**Kick-off: tracked orchard trencher, backfilling version**

A rental firm that serves fruit growers wants a low, self-propelled tracked machine whose augers draw loose soil back into 300 mm wide fertiliser trenches. A different customer walks beside it every few days. It will be driven into trunks, started carelessly, hosed down and left in mud and fertiliser. Depot staff have ordinary workshop tools.

We plan 300 a year, at a works cost of about €5,000 each, engine included. Processes and suppliers are open.

Targets:
- Working width 1,500 mm. The augers reach at least 100 mm below ground. For travel, the augers and all that is attached to them clear the ground by 200 mm, and lifting takes under 4 s.
- The machine lifts a further 60 kg of attachments at the auger shaft.
- Two auger speeds, both between 300 and 450 rpm.
- Branches hang low: closed up for work, nothing fixed stands above 950 mm, and no control passes 1,200 mm anywhere in its travel.
- For the firm's trailers: 2.5 m long at most, and 750 kg.
- Creep at 0.6 km/h or slower, and travel at 4 km/h or more, at rated engine speed.
- Climb 25 degrees. Stay parked on 15 degrees with the engine off.
- Mean ground pressure below 35 kPa.
- Starting the engine must move neither tracks nor augers. The walker needs a stop within reach, and a second person must be able to stop the engine from 20 m away.

Given: the firm's depots already service one engine, and we must use it. It is a horizontal single-cylinder water-cooled diesel, 20.6 kW at 2,200 rpm, about 200 kg, with 12 V starter, alternator, fuel solenoid and a 3.2 cm³ gear pump. Its crankshaft lies across the machine. Its four M14 feet stand 240 mm apart across and 350 mm apart lengthwise.

**Design reasoning**

**What the orchard asks of the drive**

I size for 850 kg, because a 200 kg engine and iron gear cases may well overrun 750. On 25 degrees the tracks must pull 850 × 9.81 × sin 25° = 3.5 kN. A nine-tooth sprocket on a 72 mm pitch track acts at about 103 mm, so that is 363 N m on both sprockets. The tracks slip first at a grip of 0.8: 8.34 kN × 0.8 × 0.103 m = 690 N m. That is the load the gears must survive, since customers will push against trunks. On the long pinion, the worst placed, it makes 3.0 kN, or about 280 MPa at the root; case-hardened 16MnCr5 bears some 430.

One sprocket turn moves the machine 648 mm. At 2,200 rpm, creep and walking pace need ratios nearly seven to one apart. Hydrostatic drive would do this smoothly. But 345 N m a side at 180 bar needs motors of about 120 cm³, and 103 rpm on both, for 4 km/h, then takes 25 l/min. The engine's pump gives about 6.7. A second pump, two motors and a cooler do not fit the cost aim, so I take a sliding-gear box: three forward gears and reverse, doubled by a range gear. With the belts it spans 17.6 to 184:1, which is 4.9 down to 0.47 km/h. Even the fastest gear offers 89 × 17.6 × 0.85 = 1,330 N m, so grip sets the limit and not the engine.

Full radio steering would need an actuator on every lever. The customer walks alongside anyway, so I use hand levers on the left and keep radio for stopping.

**Two belt runs from one pulley**

The engine sits between the gearbox and the tool arm, with its crankshaft 480 mm up. One six-groove iron pulley sends three B-section belts forward to the gearbox and three back to the tool arm. Engine torque of 89 N m on a 70 mm pitch radius is 1,270 N, or 424 N a belt. Jockeys set each strand to 380 N, which at a tension ratio of 5 allows a difference of about 507 N. Each driven pulley is a bought dry plate clutch.

The tool arm could hinge on its own pin, but a hinge 100 mm below the input shaft would move the pulley up to 95 mm along the belts over the lift, and the jockey takes up only 50 mm of belt. So the arm turns about the input shaft itself. Cast sleeves on the implement case turn in greased steel rings on the frame, and the belts keep their length.

**Reaching the soil**

The tool shaft lies 547 mm from the pivot. Lowered, it comes to 3 mm above ground, so the 300 mm augers reach 147 mm down. Raised, the share between them is the lowest point, at about 240 mm. A longer arm would reach deeper and use up the trailer length.

I compare a chain with gears for the last stage. A chain stretches and needs a tensioner in a case that works in soil. Three idlers of module 4 need no adjustment and keep the case 78 mm wide. At the slow speed full engine torque becomes 89 × 6.58 = 585 N m. On the 72 mm pitch radius of the output gear that is 8.1 kN, or about 210 MPa in the root of a 17-tooth idler 32 mm wide. The belts slip at 1.2 times that, or 250 MPa; bent both ways, as an idler's teeth are, case-hardened 16MnCr5 bears about 300. A sliding two-gear cluster gives 334 and 398 rpm.

The flights stop about 213 mm from the centre on each side and feed inward. The trench begins only 63 mm further in, so whether the soil drops into it has to be tested; if not, the flights must be longer. Outward they run to the ends of their tubes, where the last edge is trimmed flush; flights that ended 19 mm sooner would leave 38 mm of the working width untouched. Each auger slides on a 34 mm hexagon and one M10 cross bolt holds it. A depot can change it in the yard.

A 50 mm cylinder with 150 mm stroke lifts the arm. Its shortest lever is 107 mm, so 100 bar gives 2,100 N m. The arm and augers weigh about 110 kg by estimate. Even with all of that at the tool shaft, the need is (1,079 + 600) × 0.547 = 918 N m. The stroke takes 294 cm³, or 2.6 s.

**Cases, shafts and frame at 300 a year**

The gear cases, axle housings and sleeves are sand-cast iron, machined on their faces and bores. Die-casting tools would not pay at this number. Most gears slide or sit on hexagon bar of 42CrMo4 with ground journals, which saves cutting splines. Forks, lever feet and covers are laser-cut. The frame is welded from stock hollow section, with main rails of 60 × 40 × 4 in S355, and laser-cut plate.

The travel input shaft carries 142 N m, but belt pull is harder on it: six strands of 380 N act 92 mm outside the middle of the bearing, which makes 210 N m at every turn. At 20 mm that would bend the shaft to about 267 MPa. This leaves 42CrMo4 no margin under a tight bearing ring, and if the shaft breaks on a slope, the machine can roll into the walker. So it is 30 mm at the bearing and pulley, in the same 6206 bearing as on the tool side, which brings the bending down to about 79 MPa. Counting only the 26 mm left under the keyway, the shear stress is 41 MPa.

Behind the bearing a 36 mm collar reaches as far as the first-gear pinion's travel allows. The hexagon that follows takes 176 N m from the belts, or about 122 MPa at 24 mm. When the tracks slip in first gear of the high range, 30 N m on the pinion's 21 mm pitch radius adds 1.5 kN at the teeth, which makes it about 212 N m, or 147 MPa. It is milled from the round, and its corners leave 4.2 mm of steel under the pinion's teeth; 27 mm would leave only 2.5 mm. On the tool side the lever is 97 mm, and the 30 mm shaft bends to about 83 MPa.

**Steering, parking and starting**

Each steering lever pulls a dog pinion out of the centre wheel, and further travel presses a cone into a cast-iron cup. Parking on 15 degrees needs 222 N m at the sprockets, or 40 N m at each cone. A pawl hooks each lever in its braked place.

Both clutch levers swing past dead centre onto a stop and stay out. A switch at each clutch closes only when it is out, and the starter relay needs both. The stop button on the left cover cuts fuel and starter. The radio handset drops the fuel solenoid through a small receiver board.

**Tracks, hoses and wiring**

The four rollers a side span 815 mm. With 180 mm tracks the pressure is 8.34 kN / 0.293 m² = 28 kPa; 130 mm tracks would give 39. An M16 screw pushes the idler back to tension the track.

Two hoses with slack reach the cylinder. No wire goes onto the arm. The battery has a box on the right, away from the levers; fuse, relay and receiver sit on the engine side of its back plate.

**Putting it together and opening it again**

The frame is welded first. The travel gearbox is built on the bench and lowered between two open-topped hangers. Running gear and tracks follow, then the arm in its rings, the engine from above, and the belts. Hood frame, tank, valve, battery box, covers and hood come next, and the crossbars, share and augers last. Two hinged lids open over the engine and gearbox without tools.

**Check against the brief**

- Working width: met, 1,500 mm across the flights. Filling the trench: to be tested. Reach: met, 147 mm. Travel clearance: met, about 240 mm under the share.
- Lift time: met by calculation, 2.6 s. Extra 60 kg: met, 918 against 2,100 N m.
- Auger speeds: met, 334 and 398 rpm.
- Height: met. The water float is the highest fixed point at 843 mm; the tool clutch lever passes 1,050 mm.
- Length: met, about 2.25 m.
- Mass: missed. My sum of the pieces is about 840 kg, an estimate until one is weighed. About 90 kg, plus the weight of its oil, water and fuel and of the bumper, auger guard and clutch shield still to be added, must come out of the iron castings and the frame, and a filled machine must weigh in under 750 kg before release, or it overloads the firm's trailers. Which walls and sections can give that up under their loads has still to be worked out, piece by piece.
- Speeds: met, 0.47 and 4.9 km/h.
- Climbing: torque met; grip and tipping to be tested. Parking: to be tested, since it rests on cone friction in oil.
- Ground pressure: met, 28 kPa.
- Starting: met by the two clutch switches. Stop within reach: met, within 0.7 m of both steering knobs. Radio stop at 20 m: to be tested among trees.
- Cost: not costed. Stock sections, laser-cut plate, hexagon shafts, sand castings and bought clutches are meant to serve it, but €5,000 isn't shown until the engine, castings and bought parts are priced.
- Hosing, mud and fertiliser: not shown. The dry travel clutch is open from below; its shield and the paint have to be worked out.

Some weak spots stay open. The skid plate under the gearbox clears the ground by only 73 mm; the firm must say whether its orchards need more. A trunk strikes the hood and the iron gear case, so a bumper must be added, and so must a guard over the augers. The travel input shaft needs the notch at its collar worked out and a fatigue test before release, because the machine can roll into the walker if it breaks on a slope. A stalled auger may bend its flights, whose strength must be brought above the belts' slip. The machine backfills only: its crossbars stand where a large trenching wheel would turn. The model does not have the lighter castings and frame yet.

design.py (build123d, millimetres) builds the pieces and their assembly, and ends with product, the parts list, where each made piece names the folder of its shop programs. Its other words: bodies: what moves as one, the first standing still; joins: how the copies of a body hold; joints: a tree, each at 0 in the pose drawn; stops: copies that meet at the end of a range; loops: pins that close a linkage; couples: gears, screws, belts and cables; followers: pushed along until they touch; rolls: how it runs on the floor; springs: their two ends; cables: drawn only; order: each copy with the way it comes from, and how far; show: about six seconds of the product at work; along: threaded on before the wire is fixed; digs: goes into the ground; carries: the load of its use; yearly: how many are made in a year; spec: the ratings, loads, sizes and flows of such a product; drives: what moves each axis; tools: tool points with their payload. Part 1 of 6:

FILE: design.py
"""Tracked orchard trencher with backfill augers. x to the right, y forward from the lift pivot, z up from the ground."""

import functools
import math
from collections import defaultdict
from contextlib import contextmanager

from build123d import *


RIGHT, LEFT, FRONT, REAR, UP, DOWN = (1, 0, 0), (-1, 0, 0), (0, 1, 0), (0, -1, 0), (0, 0, 1), (0, 0, -1)
SIDES = {"left": -1, "right": 1}


def polar(radius, angle, centre=(0, 0)):
    return centre[0] + radius * math.cos(math.radians(angle)), centre[1] + radius * math.sin(math.radians(angle))


def heading(a, b):
    return math.degrees(math.atan2(b[1] - a[1], b[0] - a[0]))


def ring_of(count, circle, start=0, centre=(0, 0)):
    return [polar(circle / 2, start + 360 * k / count, centre) for k in range(count)]


def steps(start, *lands):
    """A turned contour as (diameter, z) points, from the diameter and the end of each land."""
    points = []
    for diameter, end in lands:
        points += [(diameter, start), (diameter, end)]
        start = end
    return points


# Fasteners
PITCH = {3: 0.5, 4: 0.7, 5: 0.8, 6: 1, 8: 1.25, 10: 1.5, 12: 1.75, 14: 2, 16: 2}
CORE = {4: 3.3, 5: 4.2, 6: 5, 8: 6.8, 10: 8.5, 12: 10.2, 14: 12, 16: 14}
CLEAR = {4: 4.5, 5: 5.5, 6: 6.6, 8: 9, 10: 11, 12: 13.5, 14: 15.5}
HEXAGON = {4: (7, 2.8, 3.2), 5: (8, 3.5, 4.7), 6: (10, 4, 5.2), 8: (13, 5.3, 6.8), 10: (16, 6.4, 8.4), 12: (18, 7.5, 10.8), 14: (21, 8.8, 12.8), 16: (24, 10, 14.8)}  # flats, head, nut
EDGE, CARRIER_EDGE = 0.5, 0.7  # lead-in chamfer of turned pieces
JOURNAL = {20: 20.01, 25: 25.01, 30: 30.01, 35: 35.01, 40: 40.02}  # ground tight for the turning inner ring: k5 in ball and plain roller bearings, m6 in the taper rollers
PIN_RIDGES = 0.04
DRAFT, WELD_GAP, REAMER_STOCK = 1.5, 0.18, 0.3
O_RING_BORE, O_RING_CORD, O_RING_GROOVE = 16, 2.5, 3.4  # in a bore of 20: squeezed 20%, groove filled 72%

# Running gear
TRACK_X, TRACK_W, TRACK_LINKS = 400, 180, 41
CARCASS, CORD_DEPTH, LUG_H, HORN_H = 20, 10, 16, 22
SPROCKET_AT, SPROCKET_R, SPROCKET_TEETH = (1300, 175), 93, 9
IDLER_AT, IDLER_R = (150, 176), 90
ROLLER_R, ROLLER_HALF, ROLLER_YS = 65, 48, (315, 510, 820, 1130)
ROLLER_Z = LUG_H + CARCASS + ROLLER_R
WHEEL_T = 20
BEAM_HALF, BEAM_H, BEAM_Z, BEAM_Y, SIDE_T = 60, 40, 190, (470, 1180), 6
CLAMP_YS, YOKE_Y, YOKE_T, BRIDGE_T, IDLER_HALF = (290, 365), 400, 10, 12, 38
WHEEL_SEAT = 46.98  # 47 N7, tight on the turning outer ring
ROLLER = (steps(-ROLLER_HALF, (2 * ROLLER_R, -25), (82, 25), (2 * ROLLER_R, ROLLER_HALF)), steps(-ROLLER_HALF, (WHEEL_SEAT, -34), (41, 34), (WHEEL_SEAT, ROLLER_HALF)))  # seats for sealed ISO 15 bearings 6204-2RS
SIDE_SHIM = 1.5  # picked to fill the gap between the welded side plates
AXLE_HALF = BEAM_HALF - SIDE_SHIM
SPANNER_NOTCH = ((404, 460), (160, 230))  # over the tensioner's bolt and nut
ROLLER_AXLE = (steps(-AXLE_HALF, (20, -34), (26, 34), (20, AXLE_HALF)), [])
AXLE_SPACER = (steps(0, (27, AXLE_HALF - ROLLER_HALF)), steps(0, (20.2, AXLE_HALF - ROLLER_HALF)))
IDLER_HUB = (steps(-IDLER_HALF, (78, -WHEEL_T / 2), (70, IDLER_HALF)), steps(-IDLER_HALF, (WHEEL_SEAT, -24), (41, 24), (WHEEL_SEAT, IDLER_HALF)))
IDLER_AXLE = (steps(YOKE_T - AXLE_HALF, (20, -24), (26, 24), (20, AXLE_HALF - YOKE_T)), [])
SPROCKET_HUB = (steps(-35, (78, -WHEEL_T / 2), (70, 35)), steps(-35, (30, 35)))

# Frame
CROSS_YS, CROSS_Z, CROSS_SIZE = (430, 610, 1060), 175, 60
CROSS_HALF = TRACK_X - BEAM_HALF - SIDE_T
RAIL_X, RAIL_Y, RAIL_W, RAIL_H = 200, (135, 1225), 60, 40
DECK_Z = CROSS_Z + CROSS_SIZE / 2
RAIL_TOP = DECK_Z + RAIL_H
BEARER_YS, FOOT_XS, PAD_T = (625, 975), (-35, 205), 20
ENGINE_Z = RAIL_TOP + CROSS_SIZE + PAD_T
POST_SIZE, POST_TOP, POST_CAP_T, POST_YS = 40, 660, 8, (228, CROSS_YS[2])
POST_X = {"left": -190, "right": 286}
HANGER_X, HANGER_T, HANGER_SHIM = RAIL_X + RAIL_W / 2, 12, 2  # the shims are picked to fill the gap to the axle housings
FLANGE_X = (HANGER_X + HANGER_T + HANGER_SHIM, HANGER_X + 2 * HANGER_T + HANGER_SHIM)
SKID, SKID_T, SKID_AT = [24, (45, 8), 178, (60, 8), 160], 4, (1210, 73)  # the flat's rear end, under the gearbox
HANGER_BOLTS = [polar(62, a) for a in (0, 180, 270)]
TAB_HALF, GROMMET_HOLE = 32, 44
LOOM_AT, LOOM_TAB_X = (POST_YS[1] - POST_SIZE / 2 - TAB_HALF, 586), {"left": -180, "right": 274}
HOSES_AT, HOSE_TAB = (540, RAIL_TOP + TAB_HALF), (POST_X["right"] - POST_SIZE / 2 - TAB_HALF, POST_YS[1], 420)

# Engine and belts
CRANK_AT, ENGINE_X = (800, 480), 85
DRIVE_PITCH_D, CLUTCH_PITCH_D = 140, 224  # ISO 4183 section B
BELT_W, BELT_H, BELT_TOP, GROOVE_PITCH, GROOVE_DEPTH, GROOVE_ANGLE = 17, 11, 4.2, 19, 15, 38
CLUTCH_X = {"travel": -241, "tool": -302}
PULLEY_X, PULLEY_LENGTH, PULLEY_BOLTS = -205, 129, ring_of(3, 64)
PULLEY_GROOVES = [PULLEY_X - x + k * GROOVE_PITCH for x in CLUTCH_X.values() for k in (-1, 0, 1)]
CAM_STOP, CAM_SWING, CAM_BACK = 31, 26, 65.8  # each cam turns on a ramp that a fixed pin holds; its clutch is out from 24 degrees
ANCHOR_X = CLUTCH_X["tool"] + CAM_BACK + 0.2
CLEANER_AT, INTAKE_Z = (475, 299), 473
EXHAUST_AT, EXHAUST_SWING = (47, 237, 715), 55
TAIL_PIPE, TAIL_MITRE, TAIL_SCREW = 124, 35, 9
PUMP_AT = (225, 880, 470)
JOCKEY_AT = {"travel": (960, 553), "tool": (273, 406)}  # on the slack runs, set to 380 N a strand
JOCKEY_SLOT_Z, JOCKEY_REACH = {"travel": 520, "tool": 435}, (-25, 80)  # each takes up 50 of belt
JOCKEY_R, JOCKEY_HALF, JOCKEY_SLEEVE, JOCKEY_TRAVEL, JOCKEY_T = 70, 28, 31, 80, 10
JOCKEY_FACE = POST_X["left"] - POST_SIZE / 2
JOCKEY_SPACER = (steps(0, (30, CLUTCH_X["travel"] - CLUTCH_X["tool"])), steps(0, (12.5, CLUTCH_X["travel"] - CLUTCH_X["tool"])))


def v_grooves(pitch_diameter, middles):
    top = pitch_diameter + 2 * BELT_TOP
    low = BELT_W / 2 - GROOVE_DEPTH * math.tan(math.radians(GROOVE_ANGLE / 2))
    return [p for z in middles for p in ((top, z - BELT_W / 2), (top - 2 * GROOVE_DEPTH, z - low), (top - 2 * GROOVE_DEPTH, z + low), (top, z + BELT_W / 2))]


PULLEY_D = DRIVE_PITCH_D + 2 * BELT_TOP
ENGINE_PULLEY = ([(PULLEY_D, 0), *v_grooves(DRIVE_PITCH_D, PULLEY_GROOVES), (PULLEY_D, PULLEY_LENGTH)], steps(0, (42, 15), (96, PULLEY_LENGTH)))

# Travel gearbox: (3 + 1) x 2 speeds, 17.6 to 184 : 1 with the belts
BOX_MODULE, FINAL_MODULE, BACKLASH = 2.5, 3, 0.25
STEER_AT = polar(FINAL_MODULE * (19 + 53) / 2, 125, SPROCKET_AT)
RANGE_AT = polar(BOX_MODULE * (17 + 67) / 2, 90, STEER_AT)
SHAFT_LINE, SHAFT_GAP = 40, BOX_MODULE * (17 + 55) / 2
COUNTER_AT = polar(SHAFT_GAP, SHAFT_LINE, RANGE_AT)
INPUT_AT = polar(SHAFT_GAP, SHAFT_LINE, COUNTER_AT)
REVERSE_TEETH, REVERSE_CLOCK = 24, 240
SPRING_D, SPRING_WIRE, SPRING_COILS, SPRING_LENGTH, SPRING_FREE = 28, 3, 3.5, 31.9, 42  # 150 N with the dogs in
REVERSE_NEAR, REVERSE_FAR = BOX_MODULE * (REVERSE_TEETH + 17) / 2, BOX_MODULE * (REVERSE_TEETH + 49) / 2
REVERSE_AT = polar(REVERSE_NEAR, SHAFT_LINE + 180 - math.degrees(math.acos((SHAFT_GAP**2 + REVERSE_NEAR**2 - REVERSE_FAR**2) / (2 * SHAFT_GAP * REVERSE_NEAR))), INPUT_AT)
BOX_SHAFTS = (INPUT_AT, COUNTER_AT, RANGE_AT, STEER_AT)
BOX_OUTLINE = [(1098, 570), (1098, 215), (1215, 74), (1385, 74), (1514, 300), (1514, 570)]
BOX_INSIDE, BOX_OUTSIDE, BOX_FACE, BOX_WALL, BOX_TOP, LID_T, GASKET_T = 104, 112, 124, 9, 570, 6, 1
BOX_RIM_Y, BOX_RIM_HALF = (1083, 1529), BOX_FACE
BOX_LID_BOLTS = [(x, y) for x in (-114, 114) for y in (1095, 1236, 1376, 1517)] + [(0, 1095), (0, 1517)]
BOX_LUGS = [((1126, 1205), (101, 186)), ((1063, 1105), (290, 350)), ((1507, 1549), (360, 420))]  # clamping lugs
BOX_LUG_HALF, BOX_LUG_HOLES = 32, [(1138, 134), (1156, 113), (1087, 302), (1087, 338), (1525, 372), (1525, 408)]
BOX_SOLE, BOX_FOOT_HOLES = 78, [(y, x) for y in (1073, 1539) for x in (-20, 0, 20)]
BOX_FILLER_AT, BOX_PLUGS = (50, 1170), [(1222, 114), (1150, 383)]  # drain, and oil level: the wheels of the counter shaft dip
SHIFT_RAILS = {"right steering": (1136, 258), "left steering": (1324, 322), "range": (1380, 352), "top": (1440, 352), "first": (1480, 352)}
SHIFT_RAIL_D, STEER_RAIL_D, SHIFT_STEP, DOG_TRAVEL, FORK_T, FORK_WALL, STEER_FORK_X = 14, 20, 15, 8, 20, 10, 62.1
STEER_STROKE = DOG_TRAVEL + 0.9  # with the fork's play; the fork is then 3 short of the brake cup, for wear
RAIL_SEAL, RAIL_SEAL_W = {SHIFT_RAIL_D: 24, STEER_RAIL_D: 30}, 7  # DIN 3760 lip seals
DOGS, DOG_GAP, DOG_FLOOR, DOG_FACE, CENTRE_PIN = 6, 42, 17, 23, 11.5  # gaps of 42 degrees take dogs of 18
DETENT_BOLTS, DETENT_T, DETENT_Y, DETENT_Z = [(1410, 364), (1460, 364)], 70, (1360, 1500), (338, 378)
DETENT_X, INTERLOCK_X, PLUNGER_NOSE = -181, -143, 7.03
RAIL_NOTCHES = [DETENT_X + k * SHIFT_STEP for k in range(3)] + [INTERLOCK_X + SHIFT_STEP]
INTERLOCK_PIN = ([(1.6, 0), (7.9, 2.6), (7.9, 25.3), (1.6, 27.9)], [])  # a notch's depth longer than the gap between two rails: only one can leave neutral
SMALL_HEX, TRAVEL_HEX, LARGE_HEX, INPUT_HEX, OUTPUT_HEX, TOOL_HEX, HEX_PLAY, SOCKET_PLAY = 22, 24, 27, 32, 46, 34, 0.12, 0.4
SMALL_CAP_BOLTS, LARGE_CAP_BOLTS, AXLE_BOLTS = ring_of(3, 62), ring_of(3, 66), ring_of(4, 114, 45)
CARRIER_BOLTS, CARRIER_PAD = ring_of(3, 80), 96
CAP_SPIGOT = 3.8  # leaves each shaft 0.4 of end float
SMALL_CAP = (steps(-CAP_SPIGOT, (46.9, 0), (76, 8)), steps(-CAP_SPIGOT, (39, -1)))
LARGE_CAP = (steps(-CAP_SPIGOT, (51.9, 0), (79, 8)), steps(-CAP_SPIGOT, (44, -1)))
INPUT_CARRIER = (steps(-CAP_SPIGOT, (67.9, 0), (92, 46)), steps(-CAP_SPIGOT, (62, 14.85), (65, 17), (62, 33), (47, 46)))  # its bearing goes in from the case's side; groove for a DIN 472 circlip
INPUT_SHAFT = (steps(-258, (JOURNAL[30], -141), (36, -107), (TRAVEL_HEX, 106), (JOURNAL[20], 120)), [])  # the collar ends 3 short of the first slider's travel
LAY_SHAFT = (steps(-120, (JOURNAL[20], -106), (SMALL_HEX, 106), (JOURNAL[20], 120)), [])
STEERING_SHAFT = (steps(-120, (JOURNAL[20], -106), (24.97, 106), (JOURNAL[20], 120)), [])
REVERSE_PIN = (steps(-BOX_FACE, (16.02, -20.6), (12, -19.2), (16.02, -4.8), (12, -3.4), (16.02, BOX_FACE)), [])  # grooves for DIN 6799 clips
BRAKE_CUP = (steps(-1.5, (46.9, 0), (112, 20)), [(36, -1.5), (36, 7), (94.8, 7), (100, 20)])  # cone 1 : 2.5
HALF_AXLE = (steps(25, (JOURNAL[35], 73.4), (33, 75), (JOURNAL[35], 92), (42, 298), (JOURNAL[35], 315), (33, 316.6), (JOURNAL[35], 365), (29.97, 434)), [])  # grooves for DIN 471 circlips
AXLE_HOUSING = (steps(75, (89.95, BOX_FACE), (136, 136), (68, FLANGE_X[0]), (150, FLANGE_X[1]), (68, 283), (92, 326)), steps(75, (72, 92), (50, 298), (72, 326)))
GEAR_RAIL = ([(13.95, -298), *[p for z in RAIL_NOTCHES for p in ((13.95, z - 3.5), (9.95, z - 1), (9.95, z + 1), (13.95, z + 3.5))], (13.95, 155), (11.95, 159)], [])
STEERING_RAIL = (steps(-302, (19.95, 136)), [])

# Levers
LEVER_X, LEVER_D, FOOT_T, LUG_T = -286, 14, 10, 15
STEER_PIVOT_Z, GEAR_PIVOT_Z, GATE_PIVOT_Z = 290, 245, 218
LEVER_FOOT_Y = {"right steering": 1146.5, "left steering": 1334.5, "range": 1362.5, "gear": 1447.5}
GATE_Y = LEVER_FOOT_Y["gear"] + FOOT_T + 10.1
STEER_ARM, GEAR_ARM, GATE_SWING, GATE_HALF = 32, 107, 6.4, 19.75
STEER_SWING, GEAR_NEUTRAL = math.degrees(math.atan(STEER_STROKE / STEER_ARM)), math.degrees(math.atan(SHIFT_STEP / GEAR_ARM))
PIVOT_SHOULDER, PIVOT_SHIM = 12, 1.5  # the shim is picked to leave a lever 0.5 of end play
LUG_REACH = -LEVER_X - FLANGE_X[1] - 10
ROD_START, FOOT_TOP = 490, 525  # each rod is welded along its foot; 200 N on a knob gives 210 MPa at most
STEERING_ROD = [45, (40, 30), 64, (-40, 30), 149]
RANGE_ROD = [45, (-7, 30), 173, (97, 28), 20]
GEAR_ROD = [45, (9, 30), 258]
TRAVEL_CLUTCH_ROD = [305, (90, 30), 250]
TOOL_CLUTCH_ROD = [25, (20, 30), 250]
SPEED_ROD = [40, (13, 30), 195]
KNOB_RODS = {"Steering rod": STEERING_ROD, "Range rod": RANGE_ROD, "Gear rod": GEAR_ROD, "Travel clutch rod": TRAVEL_CLUTCH_ROD, "Tool clutch rod": TOOL_CLUTCH_ROD, "Speed rod": SPEED_ROD}
ROD_THREAD, SHOULDER_THREAD = 22, 16
CLUTCH_PIVOT, CLUTCH_LINK_X, CLUTCH_LEVER_Y, BALL_REACH = (-95, 640), -150, 178, 14
VALVE_AT, VALVE_LEVER = (-216, 650, 610), 124
VALVE_BOLT_YS = (VALVE_AT[1] - 42, VALVE_AT[1] + 42)

# Tool drive, as (y, z) from the lift pivot: 334 and 398 rpm at 2200
PIVOT_Z, ARM_SLOPE, TOOL_MODULE = 480, 12.5, 4
LIFT_RANGE = [-3.9, 52.9]  # between the ends of the ram's stroke
SECOND_AT = (-TOOL_MODULE * (17 + 33) / 2, 0)
THIRD_AT = (SECOND_AT[0] - TOOL_MODULE * (17 + 35) / 2, 0)
TRAIN_AT = [polar(TOOL_MODULE * ((35 + 17) / 2 + 17 * k), 180 + ARM_SLOPE, THIRD_AT) for k in range(3)]
TOOL_AT = polar(TOOL_MODULE * (17 + 36) / 2, 180 + ARM_SLOPE, TRAIN_AT[2])
HEAD_JOINT, CASE_JOINT, HEAD_TOP, HEAD_BOTTOM, HEAD_FACE = -150, -282, 108, -126, 88
HEAD_OUTLINE = [(HEAD_JOINT, HEAD_TOP), (HEAD_JOINT, HEAD_BOTTOM), (-122, HEAD_BOTTOM), (-90, -100), (40, -88), (78, -50), (78, HEAD_TOP)]
HEAD_RIB, HEAD_RIB_HOLES = ((70, 100), (-46, 60)), [(89, -30), (89, 7), (89, 44), (-58, -110)]  # clamping rib
HEAD_BOLTS = [(x, z) for x in (-54, 0, 54) for z in (99, -113)]
HEAD_DOWELS = [(38, 98), (-38, -112)]
NECK_ROWS = (61.5, -75)
CASE_BOLTS, CASE_DOWELS = [(x, z) for x in (-26, 11) for z in NECK_ROWS], [(-7.5, z) for z in NECK_ROWS]  # screws of class 10.9
EDGE_BOLTS = [(31.5, 20), (31.5, -55)]  # into the cover's milled edge
LEVEL_AT, DRAIN_ANGLE = (-255, -30), 240  # the oil is gauged with the arm raised and drained with it lowered
TRANSFER_WINDOW = ((-22, 22), (-60, 37))
TOP_BOLTS = [(x, y) for x in (-67, 67) for y in (-114, -30, 54)]
TOWER_BOLTS = [(x, y) for x in (-38, 38) for y in (-132, -66)]
TOP_T, TOWER_T, SPEED_SWING, SPEED_STEP, SPEED_DETENT, TOP_FILLER_AT = 10, 8, 12.1, 21, 62, (-35, 18)
SLEEVE_BOLTS, OUTPUT_BOLTS = ring_of(6, 101), ring_of(6, 120)
CASE_HALF, CASE_INSIDE, CASE_R, CASE_ROOM_R, CASE_NECK = 39, 24, 91, 79, (-96, 76)
CASE_RIBS, CASE_RIB_HALF = [(-307, 78), (-335, 70)], 6  # middle and top of each rib across the case
CHEEK_BOLTS, BRACKET_BOLTS = [(-326, 34), (-400, 58)], [(-332, -88), (-384, -102)]
SIDE_BOLTS = [(-420, 15), (-466, 8), (-425, -114), (-464, -130)]
RIM_BOLTS = [polar(85, a, TOOL_AT) for a in (95, 140, 185, 228)]
STEM_ANGLE = 262
STEM_BOLT = polar(102, STEM_ANGLE, TOOL_AT)
PIVOT_SLEEVE = (steps(55, (61.95, HEAD_FACE), (119, 100), (82, 119.7), (76, 167)), steps(55, (52, 150.5), (44, 158), (40, 167)))  # its bearing floats
PULLEY_BEARING, SLEEVE_NOSE = 197, 225  # the left bearing stands close to the clutch pulley
CLUTCH_SLEEVE = (steps(55, (61.95, HEAD_FACE), (119, 100), (82, 119.7), (76, SLEEVE_NOSE)), steps(55, (52, PULLEY_BEARING), (62, 213), (65, 215.15), (62, SLEEVE_NOSE)))  # groove for a DIN 472 circlip
PIVOT_RING = (steps(0, (116, 45)), steps(0, (76.2, 45)))
TOOL_INPUT_SHAFT = (steps(-319, (JOURNAL[30], -PULLEY_BEARING), (INPUT_HEX, 135), (JOURNAL[25], 150)), [])
MIDDLE_SHAFT = (steps(-84, (JOURNAL[25], -69), (LARGE_HEX, 69), (JOURNAL[25], 84)), [])
PIN_SEAL, SHIM_T = 34, 0.5  # the shims set the taper bearings' end play
IDLER_PIN = (steps(-CASE_HALF, (20.05, -CASE_INSIDE), (46, -16.2), (25, -15), (19.98, PIN_SEAL - O_RING_GROOVE / 2), (O_RING_BORE, PIN_SEAL + O_RING_GROOVE / 2), (19.98, CASE_HALF)), [])
PIN_SPACER = (steps(0, (25, 1.2), (46, 8.6)), steps(0, (20.2, 8.6)))
PILOT_D, PILOT_END = 33.6, 260  # the shaft reaches into each auger's tube and bridges its weld
OUTPUT_SHAFT = (steps(-PILOT_END, (PILOT_D, -150), (JOURNAL[40], -33), (OUTPUT_HEX, 33), (JOURNAL[40], 150), (PILOT_D, PILOT_END)), [])
OUTPUT_CAP = (steps(30, (94.95, CASE_HALF + SHIM_T), (140, 50), (100, 64), (78, 76)), steps(30, (79.97, 52.75), (70, 58), (62, 68), (41, 76)))  # seats for ISO 355 bearing 30208 and its seal
SHIFT_SHAFT = (steps(0, (15.95, 54)), [])
SHIFT_FINGER = (steps(0, (19.5, 24), (16, 77), (12, 84)), [])
SHIFT_HUB = (steps(0, (44, 27)), steps(0, (16, 27)))

# The brake cones and the range wheel would stand in the hob's run-out: they are welded on a seat after hobbing, before hardening
RIM_SEAT, RIM_PLAY, RIM_GROOVE = 34, 0.02, 1.5
SEAT_D, SEAT_END_D = RIM_SEAT - RIM_PLAY, RIM_SEAT - 2 * RIM_GROOVE
BRAKE_CONE = ([(101.2, 73), (97.2, 83)], steps(73, (RIM_SEAT, 83)))
GEARS = {
    "Top cluster": (BOX_MODULE, [(23, 0, 14), (31, 51, 65)], steps(0, (62.5, 14), (48, 30), (36, 51), (82.5, 65)), TRAVEL_HEX, True),
    "First slider": (BOX_MODULE, [(17, 55, 69)], steps(0, (46, 4), (36, 20), (46, 24), (36, 55), (47.5, 69)), TRAVEL_HEX, True),
    "Third wheel": (BOX_MODULE, [(41, 0, 14)], steps(0, (107.5, 14), (34, 27.5)), SMALL_HEX, True),
    "Long pinion": (BOX_MODULE, [(17, 0, 14)], steps(0, (47.5, 14), (33, 65)), SMALL_HEX, True),
    "Second wheel": (BOX_MODULE, [(49, 0, 14)], steps(0, (127.5, 14), (34, 16)), SMALL_HEX, True),
    "First wheel": (BOX_MODULE, [(55, 0, 14)], steps(0, (142.5, 14), (34, 30)), SMALL_HEX, True),
    "Range cluster": (BOX_MODULE, [(31, 35, 49)], [(SEAT_END_D, 0), *steps(RIM_GROOVE, (SEAT_D, 14), (36, 35), (82.5, 49))], SMALL_HEX, True),
    "Range wheel": (BOX_MODULE, [(55, 0, 14)], steps(0, (142.5, 14)), RIM_SEAT, False),
    "Reverse idler": (BOX_MODULE, [(REVERSE_TEETH, 0, 14)], steps(0, (BOX_MODULE * (REVERSE_TEETH + 2), 14)), 22, False),
    "Centre wheel": (BOX_MODULE, [(67, -7, 7)], steps(-DOG_FACE, (48, -7), (172.5, 7), (48, DOG_FACE)), 25, False),
    "Steering pinion": (FINAL_MODULE, [(19, DOG_FACE, 50)], [*steps(DOG_FLOOR + 0.5, (48, DOG_FACE), (63, 50), (48, 52), (36, 73), (SEAT_D, 83 - RIM_GROOVE)), (SEAT_END_D, 83)], 25.05, False),
    "Final wheel": (FINAL_MODULE, [(53, 0, 26)], steps(0, (165, 26), (60, 48)), 35.05, False),
    "Speed cluster": (TOOL_MODULE, [(17, 0, 20), (19, 46, 66)], steps(0, (76, 20), (56, 23), (44, 43), (56, 46), (84, 66)), INPUT_HEX, True),
    "Slow wheel": (TOOL_MODULE, [(33, 1, 20)], steps(0, (44, 1), (140, 20), (44, 34.5)), LARGE_HEX, True),
    "Fast wheel": (TOOL_MODULE, [(31, 1, 20)], steps(0, (44, 1), (132, 20), (44, 34.5)), LARGE_HEX, True),
    "Middle pinion": (TOOL_MODULE, [(17, -17, 17)], steps(-34, (44, -17), (76, 17), (44, 34)), LARGE_HEX, True),
    "Transfer wheel": (TOOL_MODULE, [(35, -16, 16)], steps(-16, (148, 16), (44, 34)), LARGE_HEX, True),
    "Idler gear": (TOOL_MODULE, [(17, -16, 16)], steps(-16, (76, 16)), 36.97, False),
    "Output gear": (TOOL_MODULE, [(36, -16, 16)], steps(-33, (64, -16), (152, 16), (64, 33)), OUTPUT_HEX, True),
}
# The ends of each rim that slide into mesh: their tips are chamfered and their teeth pointed; the speed cluster's inner chamfer clears the hob
ENTRY_ENDS = {"Top cluster": [[-1], [1]], "Range cluster": [[1]], "Range wheel": [[-1]], "Speed cluster": [[-1], [-1, 1]], "First slider": [[-1, 1]], "Third wheel": [[-1]], "Long pinion": [[1]],
              "Second wheel": [[1]], "First wheel": [[1]], "Reverse idler": [[-1]], "Slow wheel": [[-1]], "Fast wheel": [[-1]]}
TIP_CHAMFER, POINT_OUT, POINT_DEPTH = 0.8, 0.3, 1.5  # in modules; a 90 degree cutter is sunk into each gap, just outside the pitch circle
PINION_PIN, WHEEL_PIN, TRANSFER_PIN = 40, 22, 25  # cross pins, from each gear's origin
COUNTER_X = {"Third wheel": 78, "Long pinion": 13, "Second wheel": -3, "Reverse wheel": -19, "First wheel": -49}
RANGE_PINION_X = 7

# Both clutch levers swing past dead centre onto a stop, where the clutch's own springs keep them out
TOOL_LINK, TOOL_BALL, POST_TILT = CLUTCH_PIVOT[1] - PIVOT_Z, CLUTCH_LEVER_Y - 0.1 - BALL_REACH, -15
TOOL_OFF, BAR_HALF = 132, 15  # dead centre is at 121
BAR_STOP = polar(BAR_HALF + 8.03, 90 - TOOL_OFF, polar(44, 180 - TOOL_OFF))  # the head of an M10 screw
TRAVEL_PIVOT, TRAVEL_LINK, TRAVEL_CRANK, TRAVEL_CAM_ARM, TRAVEL_CAM_TURN, TRAVEL_REST = (1103, 345), 270, 27, 85, -102.75, 18
CRANK_X, CRANK_T, CRANK_FINGER, CRANK_W = CLUTCH_X["travel"] + CAM_BACK, 15, 30, 20
LEVER_TUBE, LEVER_TUBE_X = (26, 5.8), (-440, CRANK_X - CRANK_T - 0.3)
CAM_BALL, CARRIER_PIN = polar(TRAVEL_CAM_ARM, TRAVEL_CAM_TURN, INPUT_AT), polar(-CAM_STOP, -TRAVEL_CAM_TURN)
CAM_REACH = math.dist(TRAVEL_PIVOT, CAM_BALL)
CRANK_TURN = heading(TRAVEL_PIVOT, CAM_BALL) - math.degrees(math.acos((CAM_REACH**2 + TRAVEL_CRANK**2 - TRAVEL_LINK**2) / (2 * CAM_REACH * TRAVEL_CRANK)))
TRAVEL_OFF = math.degrees(math.asin((TRAVEL_PIVOT[0] - POST_YS[1] - POST_SIZE / 2 - CRANK_W / 2) / CRANK_FINGER)) - CRANK_TURN  # the finger meets the post, 15 past dead centre
CRANK_PIN_TURN = 135
ROD_PIN_WAY = (0, *polar(1, 90 + TRAVEL_REST - CRANK_TURN - CRANK_PIN_TURN))
SWITCH_T, SWITCH_REACH, SWITCH_NOSE, SWITCH_STROKE = 10, 32, 6, 4
SWITCH_AT = {"travel": (DETENT_X, 1409, DETENT_Z[1] + SWITCH_REACH), "tool": (POST_X["left"], POST_YS[0] - POST_SIZE / 2 - SWITCH_REACH, 571.5)}

# Parking: a pawl hooks each steering lever in its braked position, and drops clear when the lever is pulled again
RATCHET_TEETH, RATCHET_DEPTH, PAWL_REACH, PAWL_SWING = (7, 8, 9, 10), 3, 40, 8
PAWL_TURN = STEER_SWING + RATCHET_TEETH[-1]
PAWL_AT = polar(-PAWL_REACH - 0.1, PAWL_TURN, polar(FOOT_TOP - STEER_PIVOT_Z - RATCHET_DEPTH / 2, 90 + PAWL_TURN))  # from the lever's pivot
PAWL_TAIL, PAWL_TAIL_TURN, PAWL_HOLE = 23, 180 - PAWL_TURN - PAWL_SWING, 13

# Lift
RING_X, FOOT_REACH, FOOT_PLATE_T, SEAT_T, SEAT_ANGLE = 120, 108, 12, 15, -45
FOOT_X, FOOT_HALF = (118, 242), 66
FOOT_BOLTS = [(x, s) for x in (180, 224) for s in (-49, 49)]
RAM_X, RAM_BASE, RAM_LUG, RAM_CLOSED, RAM_STROKE, RAM_PORTS = 35, (365, 180), (-82, -143), 335, 150, (62, 252)
STRUT_SIZE, STRUT_LEAN, BANJO_TURN = 50, 28, 60

# Augers, bars and share
AUGER_END, AUGER_TUBE_D, FLIGHT_R, FLIGHT_PITCH, FLIGHT_T, FLIGHT_SWEEP, FLIGHT_TRIM = 750, 48, 150, 279, 4, 172.5, 2.2
FLIGHT_END = AUGER_END - FLIGHT_TRIM  # the first edge of each segment is trimmed square, so that the outermost is flush with its tube
FLIGHT_START = {"left": 120, "right": 165}
SOCKET_X, SOCKET_END, CROSS_BOLT_X = 80, 162, 135
AUGER_SOCKET = (steps(SOCKET_X, (OUTPUT_HEX, SOCKET_END)), steps(SOCKET_X, (TOOL_HEX, SOCKET_END)))
BAR_SIZE, UPPER_BAR_AT, UPPER_BAR_TILT, UPPER_BAR_HALF, UPPER_BAR_HOLES = 40, (-338, 120), 25, 345, (-318, -160, 160, 318)
LOWER_BAR_AT, LOWER_BAR_HALF, LOWER_BAR_HOLES, CHEEK_T = (-264, -155), 300, (-115, 115), 6
SHARE_STEM = [36, (25, 32), 66]
STEM_START, STEM_D = 90, 16

# Hood and covers
SHEET, CLINCH_HOLE = 2, 8.75
HOOD_X, HOOD_Y, HOOD_TOP, HOOD_HEM, HOOD_R, HOOD_LEDGE = (-218, 338), (196, 1551), 780, 638, 43, 24
HOOD_MID, HOOD_HALF = sum(HOOD_X) / 2, (HOOD_X[1] - HOOD_X[0]) / 2
HOOD_SIDE = [HOOD_TOP - HOOD_HEM - HOOD_R - SHEET, (90, HOOD_R), HOOD_LEDGE]
LID_GAP = 2
LID_HALF = HOOD_HALF - HOOD_R - SHEET - HOOD_LEDGE - LID_GAP
LID_SEAM = 1027
LID_Y = {"rear": (HOOD_Y[0], LID_SEAM - LID_GAP / 2), "front": (LID_SEAM + LID_GAP / 2, HOOD_Y[1])}
HINGE_YS, LATCH_YS = {"rear": (288, 573, 892), "front": (1115, 1400)}, {"rear": (405, 813), "front": (1143, 1463)}
HINGE_X, LATCH_X = HOOD_MID + LID_HALF + LID_GAP / 2, HOOD_MID - LID_HALF - LID_GAP / 2
HINGE_HOLES, LATCH_HOLES, CATCH_HOLES, RIVET_HOLE = [(15, -32), (15, 0), (15, 32)], [(22, -19), (22, 19)], [(-11, -19), (-11, 19)], 4.2
WINDOW_X, WINDOW_Y = (-8, 180), (277, 576)
ANGLE_SIZE, ANGLE_T, HOOP_T = 60, 6, 8
TOP_RAIL_Z = POST_TOP + ANGLE_T
TOP_RAIL_Y = (HOOD_Y[0] + SHEET + HOOP_T, HOOD_Y[1] - SHEET - HOOP_T)
RAIL_NOTCH_LEG, RAIL_NOTCH_Y = 33, (JOCKEY_AT["travel"][0] - 58, JOCKEY_AT["travel"][0] + 58)  # over the travel jockey
HOOD_BOLT_YS, HOOD_BOLT_Z = (262, 560, 900, 1220, 1510), 648
PANEL_BOLTS = [(-150, 757), (60, 757), (270, 757), (302, 655), (148, 655), (-6, 655), (-200, 653)]
APRON_X, APRON_Z, APRON = (-19, 334), 638, [140, (-45, 2), 68]
COVER_X, COVER_Y, COVER_TOP, COVER_R = (-451, -219), (213, 1534), 637, 16
COVER_HEM, COVER_END_HEM = 330, 430  # the side reaches down past the belts to the track
LEFT_COVER = [COVER_X[1] - COVER_X[0] - COVER_R - SHEET, (90, COVER_R), COVER_TOP - COVER_HEM - COVER_R - SHEET]
COVER_ARM_YS, COVER_ARM_HOLES, COVER_ARM_END = (232, 275, 450, 750, 1104, 1410), (-420, -335, -245), -432
COVER_BOLTS = [(COVER_ARM_HOLES[0], y) for y in COVER_ARM_YS[1:]] + [(COVER_ARM_HOLES[1], y) for y in COVER_ARM_YS[3:5]]
GUARD_BOLTS = [(x, COVER_ARM_YS[0]) for x in COVER_ARM_HOLES[1:]]
COVER_SLOTS = [(-393, -270, 650, 18), (-427, -270, 1206.5, 20), (-427, -270, 1284.5, 20), (-427, -232, 1367.5, 20)]  # from x, to x, y, width
KEY_AT, STOP_AT, THROTTLE_AT, HANDSET_AT = (635, 560), (705, 560), (520, 585), (380, 480)
GOVERNOR_AT, GOVERNOR_ARM, THROTTLE_DRUM, THROTTLE_SWING = (235, 625, 480), 45, 9, 100
GUARD_X, GUARD_R, GUARD_FRONT = (-353, -162), 137, COVER_ARM_YS[0] + 10
GUARD = [GUARD_FRONT, (160, GUARD_R), 12]

# Tank and battery box
TANK_AT, TANK_SIZE, TANK_R, TANK_WALL = (390, 1411, 383), (100, 150, 254), 14, 3
TANK_NECK_AT, TANK_PORTS, TANK_BOLT_YS, HANG_Z = (14, 10), [(1380, 405), (1440, 480)], (1316, 1506), 620
BIN_X, BIN_Y, BIN_Z, BIN_BACK_T = (336, 555), (398, 756), (348, 634), 3
BIN_BOLT_YS = (440, 600, 720)
BIN_WALL = BIN_Z[1] - BIN_Z[0] - 4 * SHEET
BIN_TRAY = [22, (90, SHEET), BIN_WALL, (90, SHEET), BIN_Y[1] - BIN_Y[0] - 4 * SHEET, (90, SHEET), BIN_WALL, (90, SHEET), 22]
BIN_LID = [BIN_X[1] - BIN_X[0] - BIN_BACK_T, (90, SHEET), BIN_Z[1] - BIN_Z[0] - SHEET]
BIN_LID_BOLTS = [(x, y) for x in (385, 545) for y in (BIN_Y[0] + 17, BIN_Y[1] - 17)]
BATTERY_AT, BATTERY_SIZE = (458, 577), (175, 242, 190)  # EN 50342-2 case L2
BATTERY_BOLT = 138
RECEIVER_AT, RECEIVER_EARS, REGULATOR_AT, FUSE_AT, RELAY_AT, GROMMET_AT = (520, 500), 70, (700, 440), (700, 500), (625, 500), (660, 565)
BOARD_SIZE, BOARD_HOLES = (90, 56, 1.6), [(x, y) for x in (-40, 40) for y in (-23, 23)]

# Stock sections: width, height, wall and corner radius, or size and wall
CROSS_TUBE, RAIL_TUBE, BEAM_TUBE = (CROSS_SIZE, CROSS_SIZE, 4, 8), (RAIL_W, RAIL_H, 4, 8), (2 * BEAM_HALF, BEAM_H, 3, 6)
POST_TUBE, STRUT_TUBE, BAR_TUBE, TANK_TUBE = (POST_SIZE, POST_SIZE, 3, 6), (STRUT_SIZE, STRUT_SIZE, 5, 10), (BAR_SIZE, BAR_SIZE, 3, 4), (*TANK_SIZE[:2], TANK_WALL, TANK_R)
AUGER_TUBE, NECK_TUBE, STUB_TUBE, TAIL_TUBE, ARM_ANGLE = (AUGER_TUBE_D, 7), (44, 3), (16, 2), (50, 1.5), (30, 4)

# DIN 6885 keyways: width, length, middle, floor and top in a shaft; the floor in a hub
AXLE_KEYWAYS = [(10, 40, 50, 12.5, 18), (8, 56, 399, 11, 15.5)]
TRAVEL_KEYWAY, TOOL_KEYWAY = (8, 50, CLUTCH_X["travel"] + 28, 11, 15.5), (8, 50, CLUTCH_X["tool"] + 28, 11, 15.5)
HUB_KEYWAY, WHEEL_KEYWAY = 18.3, 20.8


# Features


def add_block(x, y, z, radius=0, about=None, mode=Mode.ADD):
    """A block between pairs of limits, with all its edges rounded, or those along one axis."""
    solid = Solid.make_box(x[1] - x[0], y[1] - y[0], z[1] - z[0], Plane((x[0], y[0], z[0])))
    if radius:
        solid = solid.fillet(radius, solid.edges().filter_by(about) if about else solid.edges())
    add(solid, mode=mode)


def add_round(diameter, at, way, length, mode=Mode.ADD):
    add(Solid.make_cylinder(diameter / 2, length, Plane(at, z_dir=way)), mode=mode)


def add_hexagon(flats, start, end, mode=Mode.ADD):
    add(Solid.extrude(Face(Wire.make_polygon([(*p, start) for p in ring_of(6, flats / math.cos(math.pi / 6))])), (0, 0, end - start)), mode=mode)


def add_heads(size, points, way):
    """Bolt heads and nuts that belong to a bought unit."""
    flats, height, _ = HEXAGON[size]
    head = Solid.extrude(outline(ring_of(6, flats / math.cos(math.pi / 6))), (0, 0, height))
    add([Plane(at, z_dir=way) * head for at in points])


def drill(diameter, points, way, depth):
    add([Solid.make_cylinder(diameter / 2, depth, Plane(at, z_dir=way)) for at in points], mode=Mode.SUBTRACT)


def tap(size, points, way, depth):
    """Blind tapped holes, drilled three pitches deeper."""
    drill(size, points, way, depth)
    drill(CORE[size], points, way, depth + 3 * PITCH[size])


def ream(size, points, way, depth):
    """Blind dowel holes, drilled 5 deeper."""
    drill(size, points, way, depth)
    drill(size - REAMER_STOCK, points, way, depth + 5)


def level(points, z):
    return [(*p, z) for p in points]


def half_section(outside, inside, edge=EDGE):
    """The (radius, z) corners of a turned piece, its square outer corners chamfered."""
    start, end = outside[0][1], outside[-1][1]
    bore = inside[::-1] or [(0, end), (0, start)]
    if bore[0][1] < end:
        bore = [(0, end), (0, bore[0][1]), *bore]
    corners = [Vector(d / 2, z) for d, z in outside + bore]
    points = []
    for a, b, c in zip(corners[-1:] + corners, corners, corners[1:] + corners[:1]):
        into, out = (b - a).normalized(), (c - b).normalized()
        square = edge and b.X > 0 and into.cross(out).Z > 0.999 and min((b - a).length, (c - b).length) > 2.2 * edge
        points += [b - into * edge, b + out * edge] if square else [b]
    return [(p.X, p.Y) for p in points]


def revolved(outside, inside=(), edge=EDGE):
    return Solid.revolve(Face(Wire.make_polygon([(r, 0, z) for r, z in half_section(outside, list(inside), edge)])), 360, Axis.Z)


def turned(outside, inside=(), edge=EDGE):
    """A plain turned piece."""
    with BuildPart() as piece:
        with BuildSketch(Plane.XZ):
            Polygon(*half_section(outside, list(inside), edge), align=None)
        revolve(axis=Axis.Z)
    return piece.part


def outline(points, radius=0):
    face = Face(Wire.make_polygon(points))
    if face.normal_at().Z < 0:
        face = Face(Wire.make_polygon(points[::-1]))
    return face.fillet_2d(radius, face.vertices()) if radius else face


def between(x, y, radius=0):
    return outline([(x[0], y[0]), (x[1], y[0]), (x[1], y[1]), (x[0], y[1])], radius)


def pierce(diameter, points):
    add([Face(Wire.make_circle(diameter / 2, Plane((*p, 0)))) for p in points], mode=Mode.SUBTRACT)


def plate(face, thickness, *holes):
    """A flat piece with round holes, given as (diameter, centres)."""
    with BuildPart() as piece:
        with BuildSketch():
            add(face)
            for diameter, centres in holes:
                pierce(diameter, centres)
        extrude(amount=thickness)
    return piece.part


def round_tube(section, length):
    diameter, wall = section
    with BuildPart() as tube:
        with BuildSketch():
            Circle(diameter / 2)
            Circle(diameter / 2 - wall, mode=Mode.SUBTRACT)
        extrude(amount=length)
    return tube.part


def box_tube(section, start, end):
    """EN 10219 hollow section along z."""
    width, height, wall, radius = section
    with BuildPart() as tube:
        with BuildSketch(Plane.XY.offset(start)):
            RectangleRounded(width, height, radius)
            RectangleRounded(width - 2 * wall, height - 2 * wall, radius - wall, mode=Mode.SUBTRACT)
        extrude(amount=end - start)
    return tube.part


def angle_bar(size, wall, start, end):
    with BuildPart() as bar:
        with BuildSketch(Plane.XY.offset(start)):
            Polygon((0, 0), (size, 0), (size, wall), (wall, wall), (wall, size), (0, size), align=None)
        extrude(amount=end - start)
    return bar.part


def walk(path, thickness=0):
    """Where each straight or (angle, inner radius) bend of a path starts, and where the path ends: along x, bending toward z."""
    places = [Location()]
    for leg in path:
        if isinstance(leg, tuple):
            angle, radius = leg
            centre = radius + thickness if angle > 0 else -radius
            places.append(places[-1] * Pos(0, 0, centre) * Rot(0, -angle, 0) * Pos(0, 0, -centre))
        else:
            places.append(places[-1] * Pos(leg, 0, 0))
    return places


def path_edges(path, thickness=0, height=0):
    planes = [Plane(place * Pos(0, 0, height)) for place in walk(path, thickness)]
    return [Edge.make_tangent_arc(a.origin, a.x_dir, b.origin) if isinstance(leg, tuple) else Edge.make_line(a.origin, b.origin) for leg, a, b in zip(path, planes, planes[1:])]


def folded(path, thickness, y):
    """A strip between two values of y, folded along a path."""
    under, over = path_edges(path, thickness), path_edges(path, thickness, thickness)
    ends = [Edge.make_line(under[0] @ 0, over[0] @ 0), Edge.make_line(under[-1] @ 1, over[-1] @ 1)]
    return Solid.extrude(Face(Wire(under + over + ends)).translate((0, y[0], 0)), (0, y[1] - y[0], 0))


def bent_rod(diameter, path):
    with BuildPart() as rod:
        with BuildSketch(Plane.YZ):
            Circle(diameter / 2)
        sweep(path=Wire(path_edges(path)))
    return rod.part


@functools.cache
def involute_outline(module, teeth):
    """20 degree teeth, the first on the x axis."""
    pitch = module * teeth / 2
    base, root, tip = pitch * math.cos(math.radians(20)), pitch - 1.25 * module, pitch + module - 0.02

    def roll(radius):
        angle = math.acos(min(1, base / radius))
        return math.tan(angle) - angle

    def flank(radius, tooth, side):
        half = (math.pi * module / 2 - BACKLASH / 2) / 2 / pitch + roll(pitch) - roll(radius)
        return polar(radius, 360 * tooth / teeth + side * math.degrees(half))

    foot = max(base, root)
    rounding = 0.29 * module * (foot - root > 2.5)
    radii, edges = (foot, 0.6 * foot + 0.4 * tip, tip), []
    for k in range(teeth):
        for side in (-1, 1):
            edges.append(Edge.make_three_point_arc(*[flank(r, k, side) for r in radii]))
            if foot > root:
                edges.append(Edge.make_line(flank(root + rounding, k, side), flank(foot, k, side)))
        gap = flank(root + rounding, k, 1), flank(root + rounding, k + 1, -1)
        edges += [Edge.make_line(flank(tip, k, -1), flank(tip, k, 1)), Edge.make_three_point_arc(gap[0], polar(root - 0.05, 360 * (k + 0.5) / teeth), gap[1]) if rounding else Edge.make_line(*gap)]
    return Wire(edges)


def entry_ends(name):
    """Teeth, z and side of each end of a rim that slides into mesh."""
    return [(teeth, end if side > 0 else start, side) for (teeth, start, end), sides in zip(GEARS[name][1], ENTRY_ENDS.get(name, ())) for side in sides]


def tooth_points(name):
    """Side and cutter centres of each entry end that no collar hides."""
    module, _, outside, *_ = GEARS[name]
    return [(side, level(ring_of(teeth, module * (teeth + 2 * POINT_OUT), 180 / teeth), end)) for teeth, end, side in entry_ends(name)
            if all(d < module * (teeth - 3) for d, z in outside if side * (z - end) > 0)]


def gear_blank(name):
    module, _, outside, bore, _ = GEARS[name]
    for teeth, end, side in entry_ends(name):
        tip, cut = module * (teeth + 2), module * TIP_CHAMFER
        corner = outside.index((tip, end))
        outside = [*outside[:corner], *[(tip, end - side * cut), (tip - 2 * cut, end)][::side], *outside[corner + 1:]]
    return outside, steps(outside[0][1], (bore, outside[-1][1]))


def gear(name):
    module, rims, outside, bore, hexagon = GEARS[name]
    with BuildPart() as wheel:
        add(revolved(*gear_blank(name), edge=0))
        if hexagon:
            add_hexagon(bore + HEX_PLAY, outside[0][1], outside[-1][1], Mode.SUBTRACT)
        for teeth, start, end in rims:
            gaps = Face(Wire.make_circle(module * (teeth + 5) / 2), [involute_outline(module, teeth)])
            extrude(gaps.translate((0, 0, start)), end - start, UP, mode=Mode.SUBTRACT, clean=False)
        reach = module * POINT_DEPTH + 0.1
        for side, centres in tooth_points(name):
            add([Solid.make_cone(reach, 1, reach - 1, Plane((x, y, z + side * 0.1), (x, y, 0), (0, 0, -side))) for x, y, z in centres], mode=Mode.SUBTRACT, clean=False)
    return wheel.part


def hexagon_shaft(profile, flats=0):
    """Hexagon bar with turned ends; the profile's largest diameter stands for the flats, unless they are given."""
    flats = flats or max(profile[0])[0]
    with BuildPart() as shaft:
        add(revolved([(d - (d == flats), z) for d, z in profile[0]]))
        add_hexagon(flats, *[z for d, z in profile[0] if d == flats])
    return shaft.part


def cross_drill(diameter, heights):
    drill(diameter, [(0, 40, z) for z in heights], REAR, 80)


def key_shape(width, length, middle, low, high):
    """DIN 6885 form A, along z on the +x side."""
    with BuildPart(mode=Mode.PRIVATE) as key:
        with BuildSketch(Plane.YZ.offset(low)):
            with Locations((0, middle)):
                SlotOverall(length, width, rotation=90)
        extrude(amount=high - low)
    return key.part


def drafted(face, start, end):
    """A face drawn from one z to another, narrowing by the foundry's draft."""
    face = face.translate((0, 0, start))
    return Solid.extrude_taper(face if (face.normal_at().Z > 0) == (end > start) else -face, (0, 0, end - start), DRAFT)


def boss(diameter, at, start, end):
    return Solid.make_cone(diameter / 2 + abs(end - start) / 6, diameter / 2, abs(end - start), Plane((*at, start), z_dir=(0, 0, end - start)))


def tangent_point(point, centre, radius, side):
    return polar(radius, heading(centre, point) + side * math.degrees(math.acos(radius / math.dist(point, centre))), centre)


def wrap_angles(wheels):
    """The outward direction of each run of a band that goes anticlockwise round (centre, radius) wheels; a negative radius bears on its back."""
    return [heading(a, b) - math.degrees(math.acos((r - s) / math.dist(a, b))) for (a, r), (b, s) in zip(wheels, wheels[1:] + wheels[:1])]


def wrap(wheels, offset=0):
    angles, edges = wrap_angles(wheels), []
    for k, (centre, radius) in enumerate(wheels):
        on, turn = angles[k - 1], (angles[k] - angles[k - 1]) % 360 - 360 * (radius < 0)
        after, next_radius = wheels[(k + 1) % len(wheels)]
        edges.append(Edge.make_three_point_arc(*[polar(radius + offset, on + turn * share, centre) for share in (0, 0.5, 1)]))
        edges.append(Edge.make_line(polar(radius + offset, angles[k], centre), polar(next_radius + offset, angles[k], after)))
    return Wire(edges)


def meshed(driver_at, driver_teeth, driver_turn, at, teeth):
    """The turn at which a gear meshes with its driver."""
    line = heading(driver_at, at)
    return line + 180 + 180 / teeth + (line - driver_turn) * driver_teeth / teeth


BOX_TURN = SHAFT_LINE + 180
STEER_TURN = meshed(RANGE_AT, 17, BOX_TURN, STEER_AT, 67)
AXLE_TURN = (meshed(STEER_AT, 19, STEER_TURN, SPROCKET_AT, 53) - 60) % (360 / 53) + 60
TRACK_WHEELS = [(SPROCKET_AT, SPROCKET_R), (IDLER_AT, IDLER_R), ((ROLLER_YS[0], ROLLER_Z), ROLLER_R), ((ROLLER_YS[-1], ROLLER_Z), ROLLER_R)]


# Frame


def make_cross_member():
    return box_tube(CROSS_TUBE, -CROSS_HALF, CROSS_HALF)


def make_main_rail():
    return box_tube(RAIL_TUBE, 0, RAIL_Y[1] - RAIL_Y[0])


def make_engine_bearer():
    return box_tube(CROSS_TUBE, -HANGER_X, HANGER_X)


def make_engine_pad():
    return plate(between((-22, 22), (-22, 22), 4), PAD_T, (14, [(0, 0)]))


def make_track_beam():
    return box_tube(BEAM_TUBE, 0, BEAM_Y[1] - BEAM_Y[0])


def make_track_side_plate():
    with BuildPart() as side:
        with BuildSketch():
            add(outline([(190, 215), (190, 135), (270, 62), (1165, 62), (1184, 95), (1184, 215)], 10))
            pierce(CLEAR[12], [(y, ROLLER_Z) for y in ROLLER_YS])
            with Locations(*[(y + 5, IDLER_AT[1]) for y in CLAMP_YS]):
                SlotOverall(50, CLEAR[10], mode=Mode.SUBTRACT)
        extrude(amount=SIDE_T)
    return side.part


def make_outer_side_plate():
    with BuildPart() as side:
        add(make_track_side_plate())
        add_block(*SPANNER_NOTCH, (0, SIDE_T), 10, Axis.Z, Mode.SUBTRACT)
    return side.part


def make_beam_end():
    return plate(between((-BEAM_HALF, BEAM_HALF), (-22, 22), 3), BRIDGE_T, (16, [(0, 0)]))


def make_yoke_arm():
    return plate(between((-25, YOKE_Y - IDLER_AT[0]), (-25, 25), 3), YOKE_T, (CLEAR[12], [(0, 0)]), (10, [(y - IDLER_AT[0], 0) for y in CLAMP_YS]))


def make_yoke_bridge():
    return plate(between((1 - AXLE_HALF, AXLE_HALF - 1), (-25, 30), 3), BRIDGE_T)


def make_yoke_shim():
    return plate(between((CLAMP_YS[0] - 20, CLAMP_YS[1] + 20), (-25, 25), 3), SIDE_SHIM, (CLEAR[10], [(y, 0) for y in CLAMP_YS]))


def make_post():
    return box_tube(POST_TUBE, 0, POST_TOP - POST_CAP_T - RAIL_TOP)


def make_outrigger():
    return box_tube(RAIL_TUBE, HANGER_X, POST_X["right"] + POST_SIZE / 2)


def make_post_cap():
    half = (-POST_SIZE / 2, POST_SIZE / 2)
    return plate(between(half, half, 6), POST_CAP_T, (8, [(0, 0)]))


def make_axle_hanger():
    with BuildPart() as hanger:
        with BuildSketch():
            add(outline([(-195, 70), (-195, 20), (-100, -102), (98, -102), (184, 48), (160, 70)], 8))
            with Locations((0, 50)):
                SlotCenterToCenter(100, 84, rotation=90, mode=Mode.SUBTRACT)
            pierce(12, HANGER_BOLTS)
        extrude(amount=HANGER_T)
    return hanger.part


def make_hanger_shim():
    with BuildPart() as shim:
        with BuildSketch():
            Circle(75)
            with Locations((0, 50)):
                SlotCenterToCenter(100, 84, rotation=90, mode=Mode.SUBTRACT)
            pierce(CLEAR[12], HANGER_BOLTS)
        extrude(amount=HANGER_SHIM)
    return shim.part


def make_skid_plate():
    with BuildPart() as skid:
        add(folded(SKID, SKID_T, (-HANGER_X, HANGER_X)))
    return skid.part


SEAT_AT = polar(FOOT_REACH + FOOT_PLATE_T + SEAT_T, SEAT_ANGLE, (0, PIVOT_Z))
STRUT_LENGTH = (SEAT_AT[1] - RAIL_TOP) / math.cos(math.radians(STRUT_LEAN))

def make_pivot_strut():
    with BuildPart() as strut:
        add(box_tube(STRUT_TUBE, -STRUT_SIZE, STRUT_LENGTH + STRUT_SIZE))
        split(bisect_by=Plane((0, 0, 0), z_dir=(0, *polar(1, 90 - STRUT_LEAN))))
        split(bisect_by=Plane((0, 0, STRUT_LENGTH), z_dir=(0, *polar(1, SEAT_ANGLE - STRUT_LEAN))))
    return strut.part


def make_pivot_seat():
    return plate(between(FOOT_X, (-FOOT_HALF, FOOT_HALF), 5), SEAT_T, (12, FOOT_BOLTS))


def make_pivot_foot():
    return plate(between(FOOT_X, (-FOOT_HALF, FOOT_HALF), 5), FOOT_PLATE_T, (CLEAR[12], FOOT_BOLTS))


def make_pivot_web():
    return plate(outline([(30, -40), (FOOT_REACH, -52), (FOOT_REACH, 52), (30, 40)]), 20, (PIVOT_RING[0][0][0], [(0, 0)]))


def make_pivot_ring():
    with BuildPart() as ring:
        add(revolved(*PIVOT_RING))
        drill(6, [(0, 58, 22.5)], REAR, 25)  # grease way
    return ring.part


def make_ram_lug():
    with BuildPart() as lug:
        add(plate(between((-26, CROSS_YS[0] - CROSS_SIZE / 2 - RAM_BASE[0]), (-25, 25), 2), 12, (25, [(0, 0)])))
        cross_drill(5, [6])
    return lug.part


def make_cable_tab():
    return plate(between((-TAB_HALF, TAB_HALF), (-TAB_HALF, TAB_HALF), 6), BIN_BACK_T, (GROMMET_HOLE, [(0, 0)]))


def make_battery_stay():
    return plate(outline([(245, DECK_Z), (302, DECK_Z), (302, 316), (545, 325), (545, BIN_Z[0]), (262, BIN_Z[0])], 4), 12)


# Running gear


def make_track_roller():
    return turned(*ROLLER)


def fixed_axle(profile):
    with BuildPart() as axle:
        add(revolved(*profile))
        tap(12, [(0, 0, profile[0][0][1])], UP, 24)
        tap(12, [(0, 0, profile[0][-1][1])], DOWN, 24)
    return axle.part


def make_roller_axle():
    return fixed_axle(ROLLER_AXLE)


def make_idler_axle():
    return fixed_axle(IDLER_AXLE)


def make_axle_spacer():
    return turned(*AXLE_SPACER)


def make_idler_hub():
    return turned(*IDLER_HUB)


def make_idler_disc():
    return plate(Face(Wire.make_circle(IDLER_R)), WHEEL_T, (70.4, [(0, 0)]), (26, ring_of(6, 124)))


def make_sprocket_hub():
    with BuildPart() as hub:
        add(revolved(*SPROCKET_HUB))
        add_block((0, HUB_KEYWAY), (-4, 4), (-35, 35), mode=Mode.SUBTRACT)  # DIN 6885 keyway
    return hub.part


def make_sprocket_disc():
    with BuildPart() as disc:
        with BuildSketch():
            Circle(SPROCKET_R)
            with PolarLocations(0, SPROCKET_TEETH):
                Polygon((86, -19.5), (111, -8), (111, 8), (86, 19.5), align=None)
            pierce(70.4, [(0, 0)])
            pierce(24, ring_of(6, 124))
        extrude(amount=WHEEL_T)
    return disc.part


# Travel gearbox


def rail_diameter(name):
    return STEER_RAIL_D if "steering" in name else SHIFT_RAIL_D


def travel_case_outside(stock=0):
    """The casting's outside; x and y are the machine's y and z."""
    profile = outline(BOX_OUTLINE)
    profile = profile.fillet_2d(45, [v for v in profile.vertices() if v.Y < BOX_TOP])
    rim = between(BOX_RIM_Y, (BOX_TOP - 28, BOX_TOP + 5.5))
    pads = [(80, at) for at in BOX_SHAFTS] + [(140, SPROCKET_AT), *[(32, at) for at in (*BOX_PLUGS, REVERSE_AT)]] + [(40, SHIFT_RAILS[name + " steering"]) for name in SIDES]
    with BuildPart(mode=Mode.PRIVATE) as body:
        for side in SIDES.values():
            add(drafted(profile, 0, side * BOX_OUTSIDE))
            add(drafted(rim, 0, side * (BOX_RIM_HALF + stock)))
            add([drafted(between(*lug, 5), 0, side * BOX_LUG_HALF) for lug in BOX_LUGS])
            add(drafted(between((1360, 1500), (332, 374), 15), side * BOX_OUTSIDE, side * (BOX_FACE + stock)))
            add([boss((CARRIER_PAD if side < 0 and at == INPUT_AT else d) - stock / 3, at, side * BOX_OUTSIDE, side * (BOX_FACE + stock)) for d, at in pads])
        split(bisect_by=Plane((0, BOX_SOLE, 0), z_dir=FRONT))
    return body.part


def travel_case_room(beyond=30):
    profile = outline([(y, max(z, BOX_SOLE) + (beyond + BOX_WALL) * (z == BOX_TOP)) for y, z in BOX_OUTLINE])
    profile = profile.fillet_2d(45, [v for v in profile.vertices() if v.Y < BOX_TOP])
    profile = Face(profile.outer_wire().offset_2d(-BOX_WALL))
    with BuildPart(mode=Mode.PRIVATE) as room:
        for side in SIDES.values():
            add(drafted(profile, 0, side * BOX_INSIDE))
        fillet(room.edges().group_by(Axis.Z)[0] + room.edges().group_by(Axis.Z)[-1], 4)
    return room.part
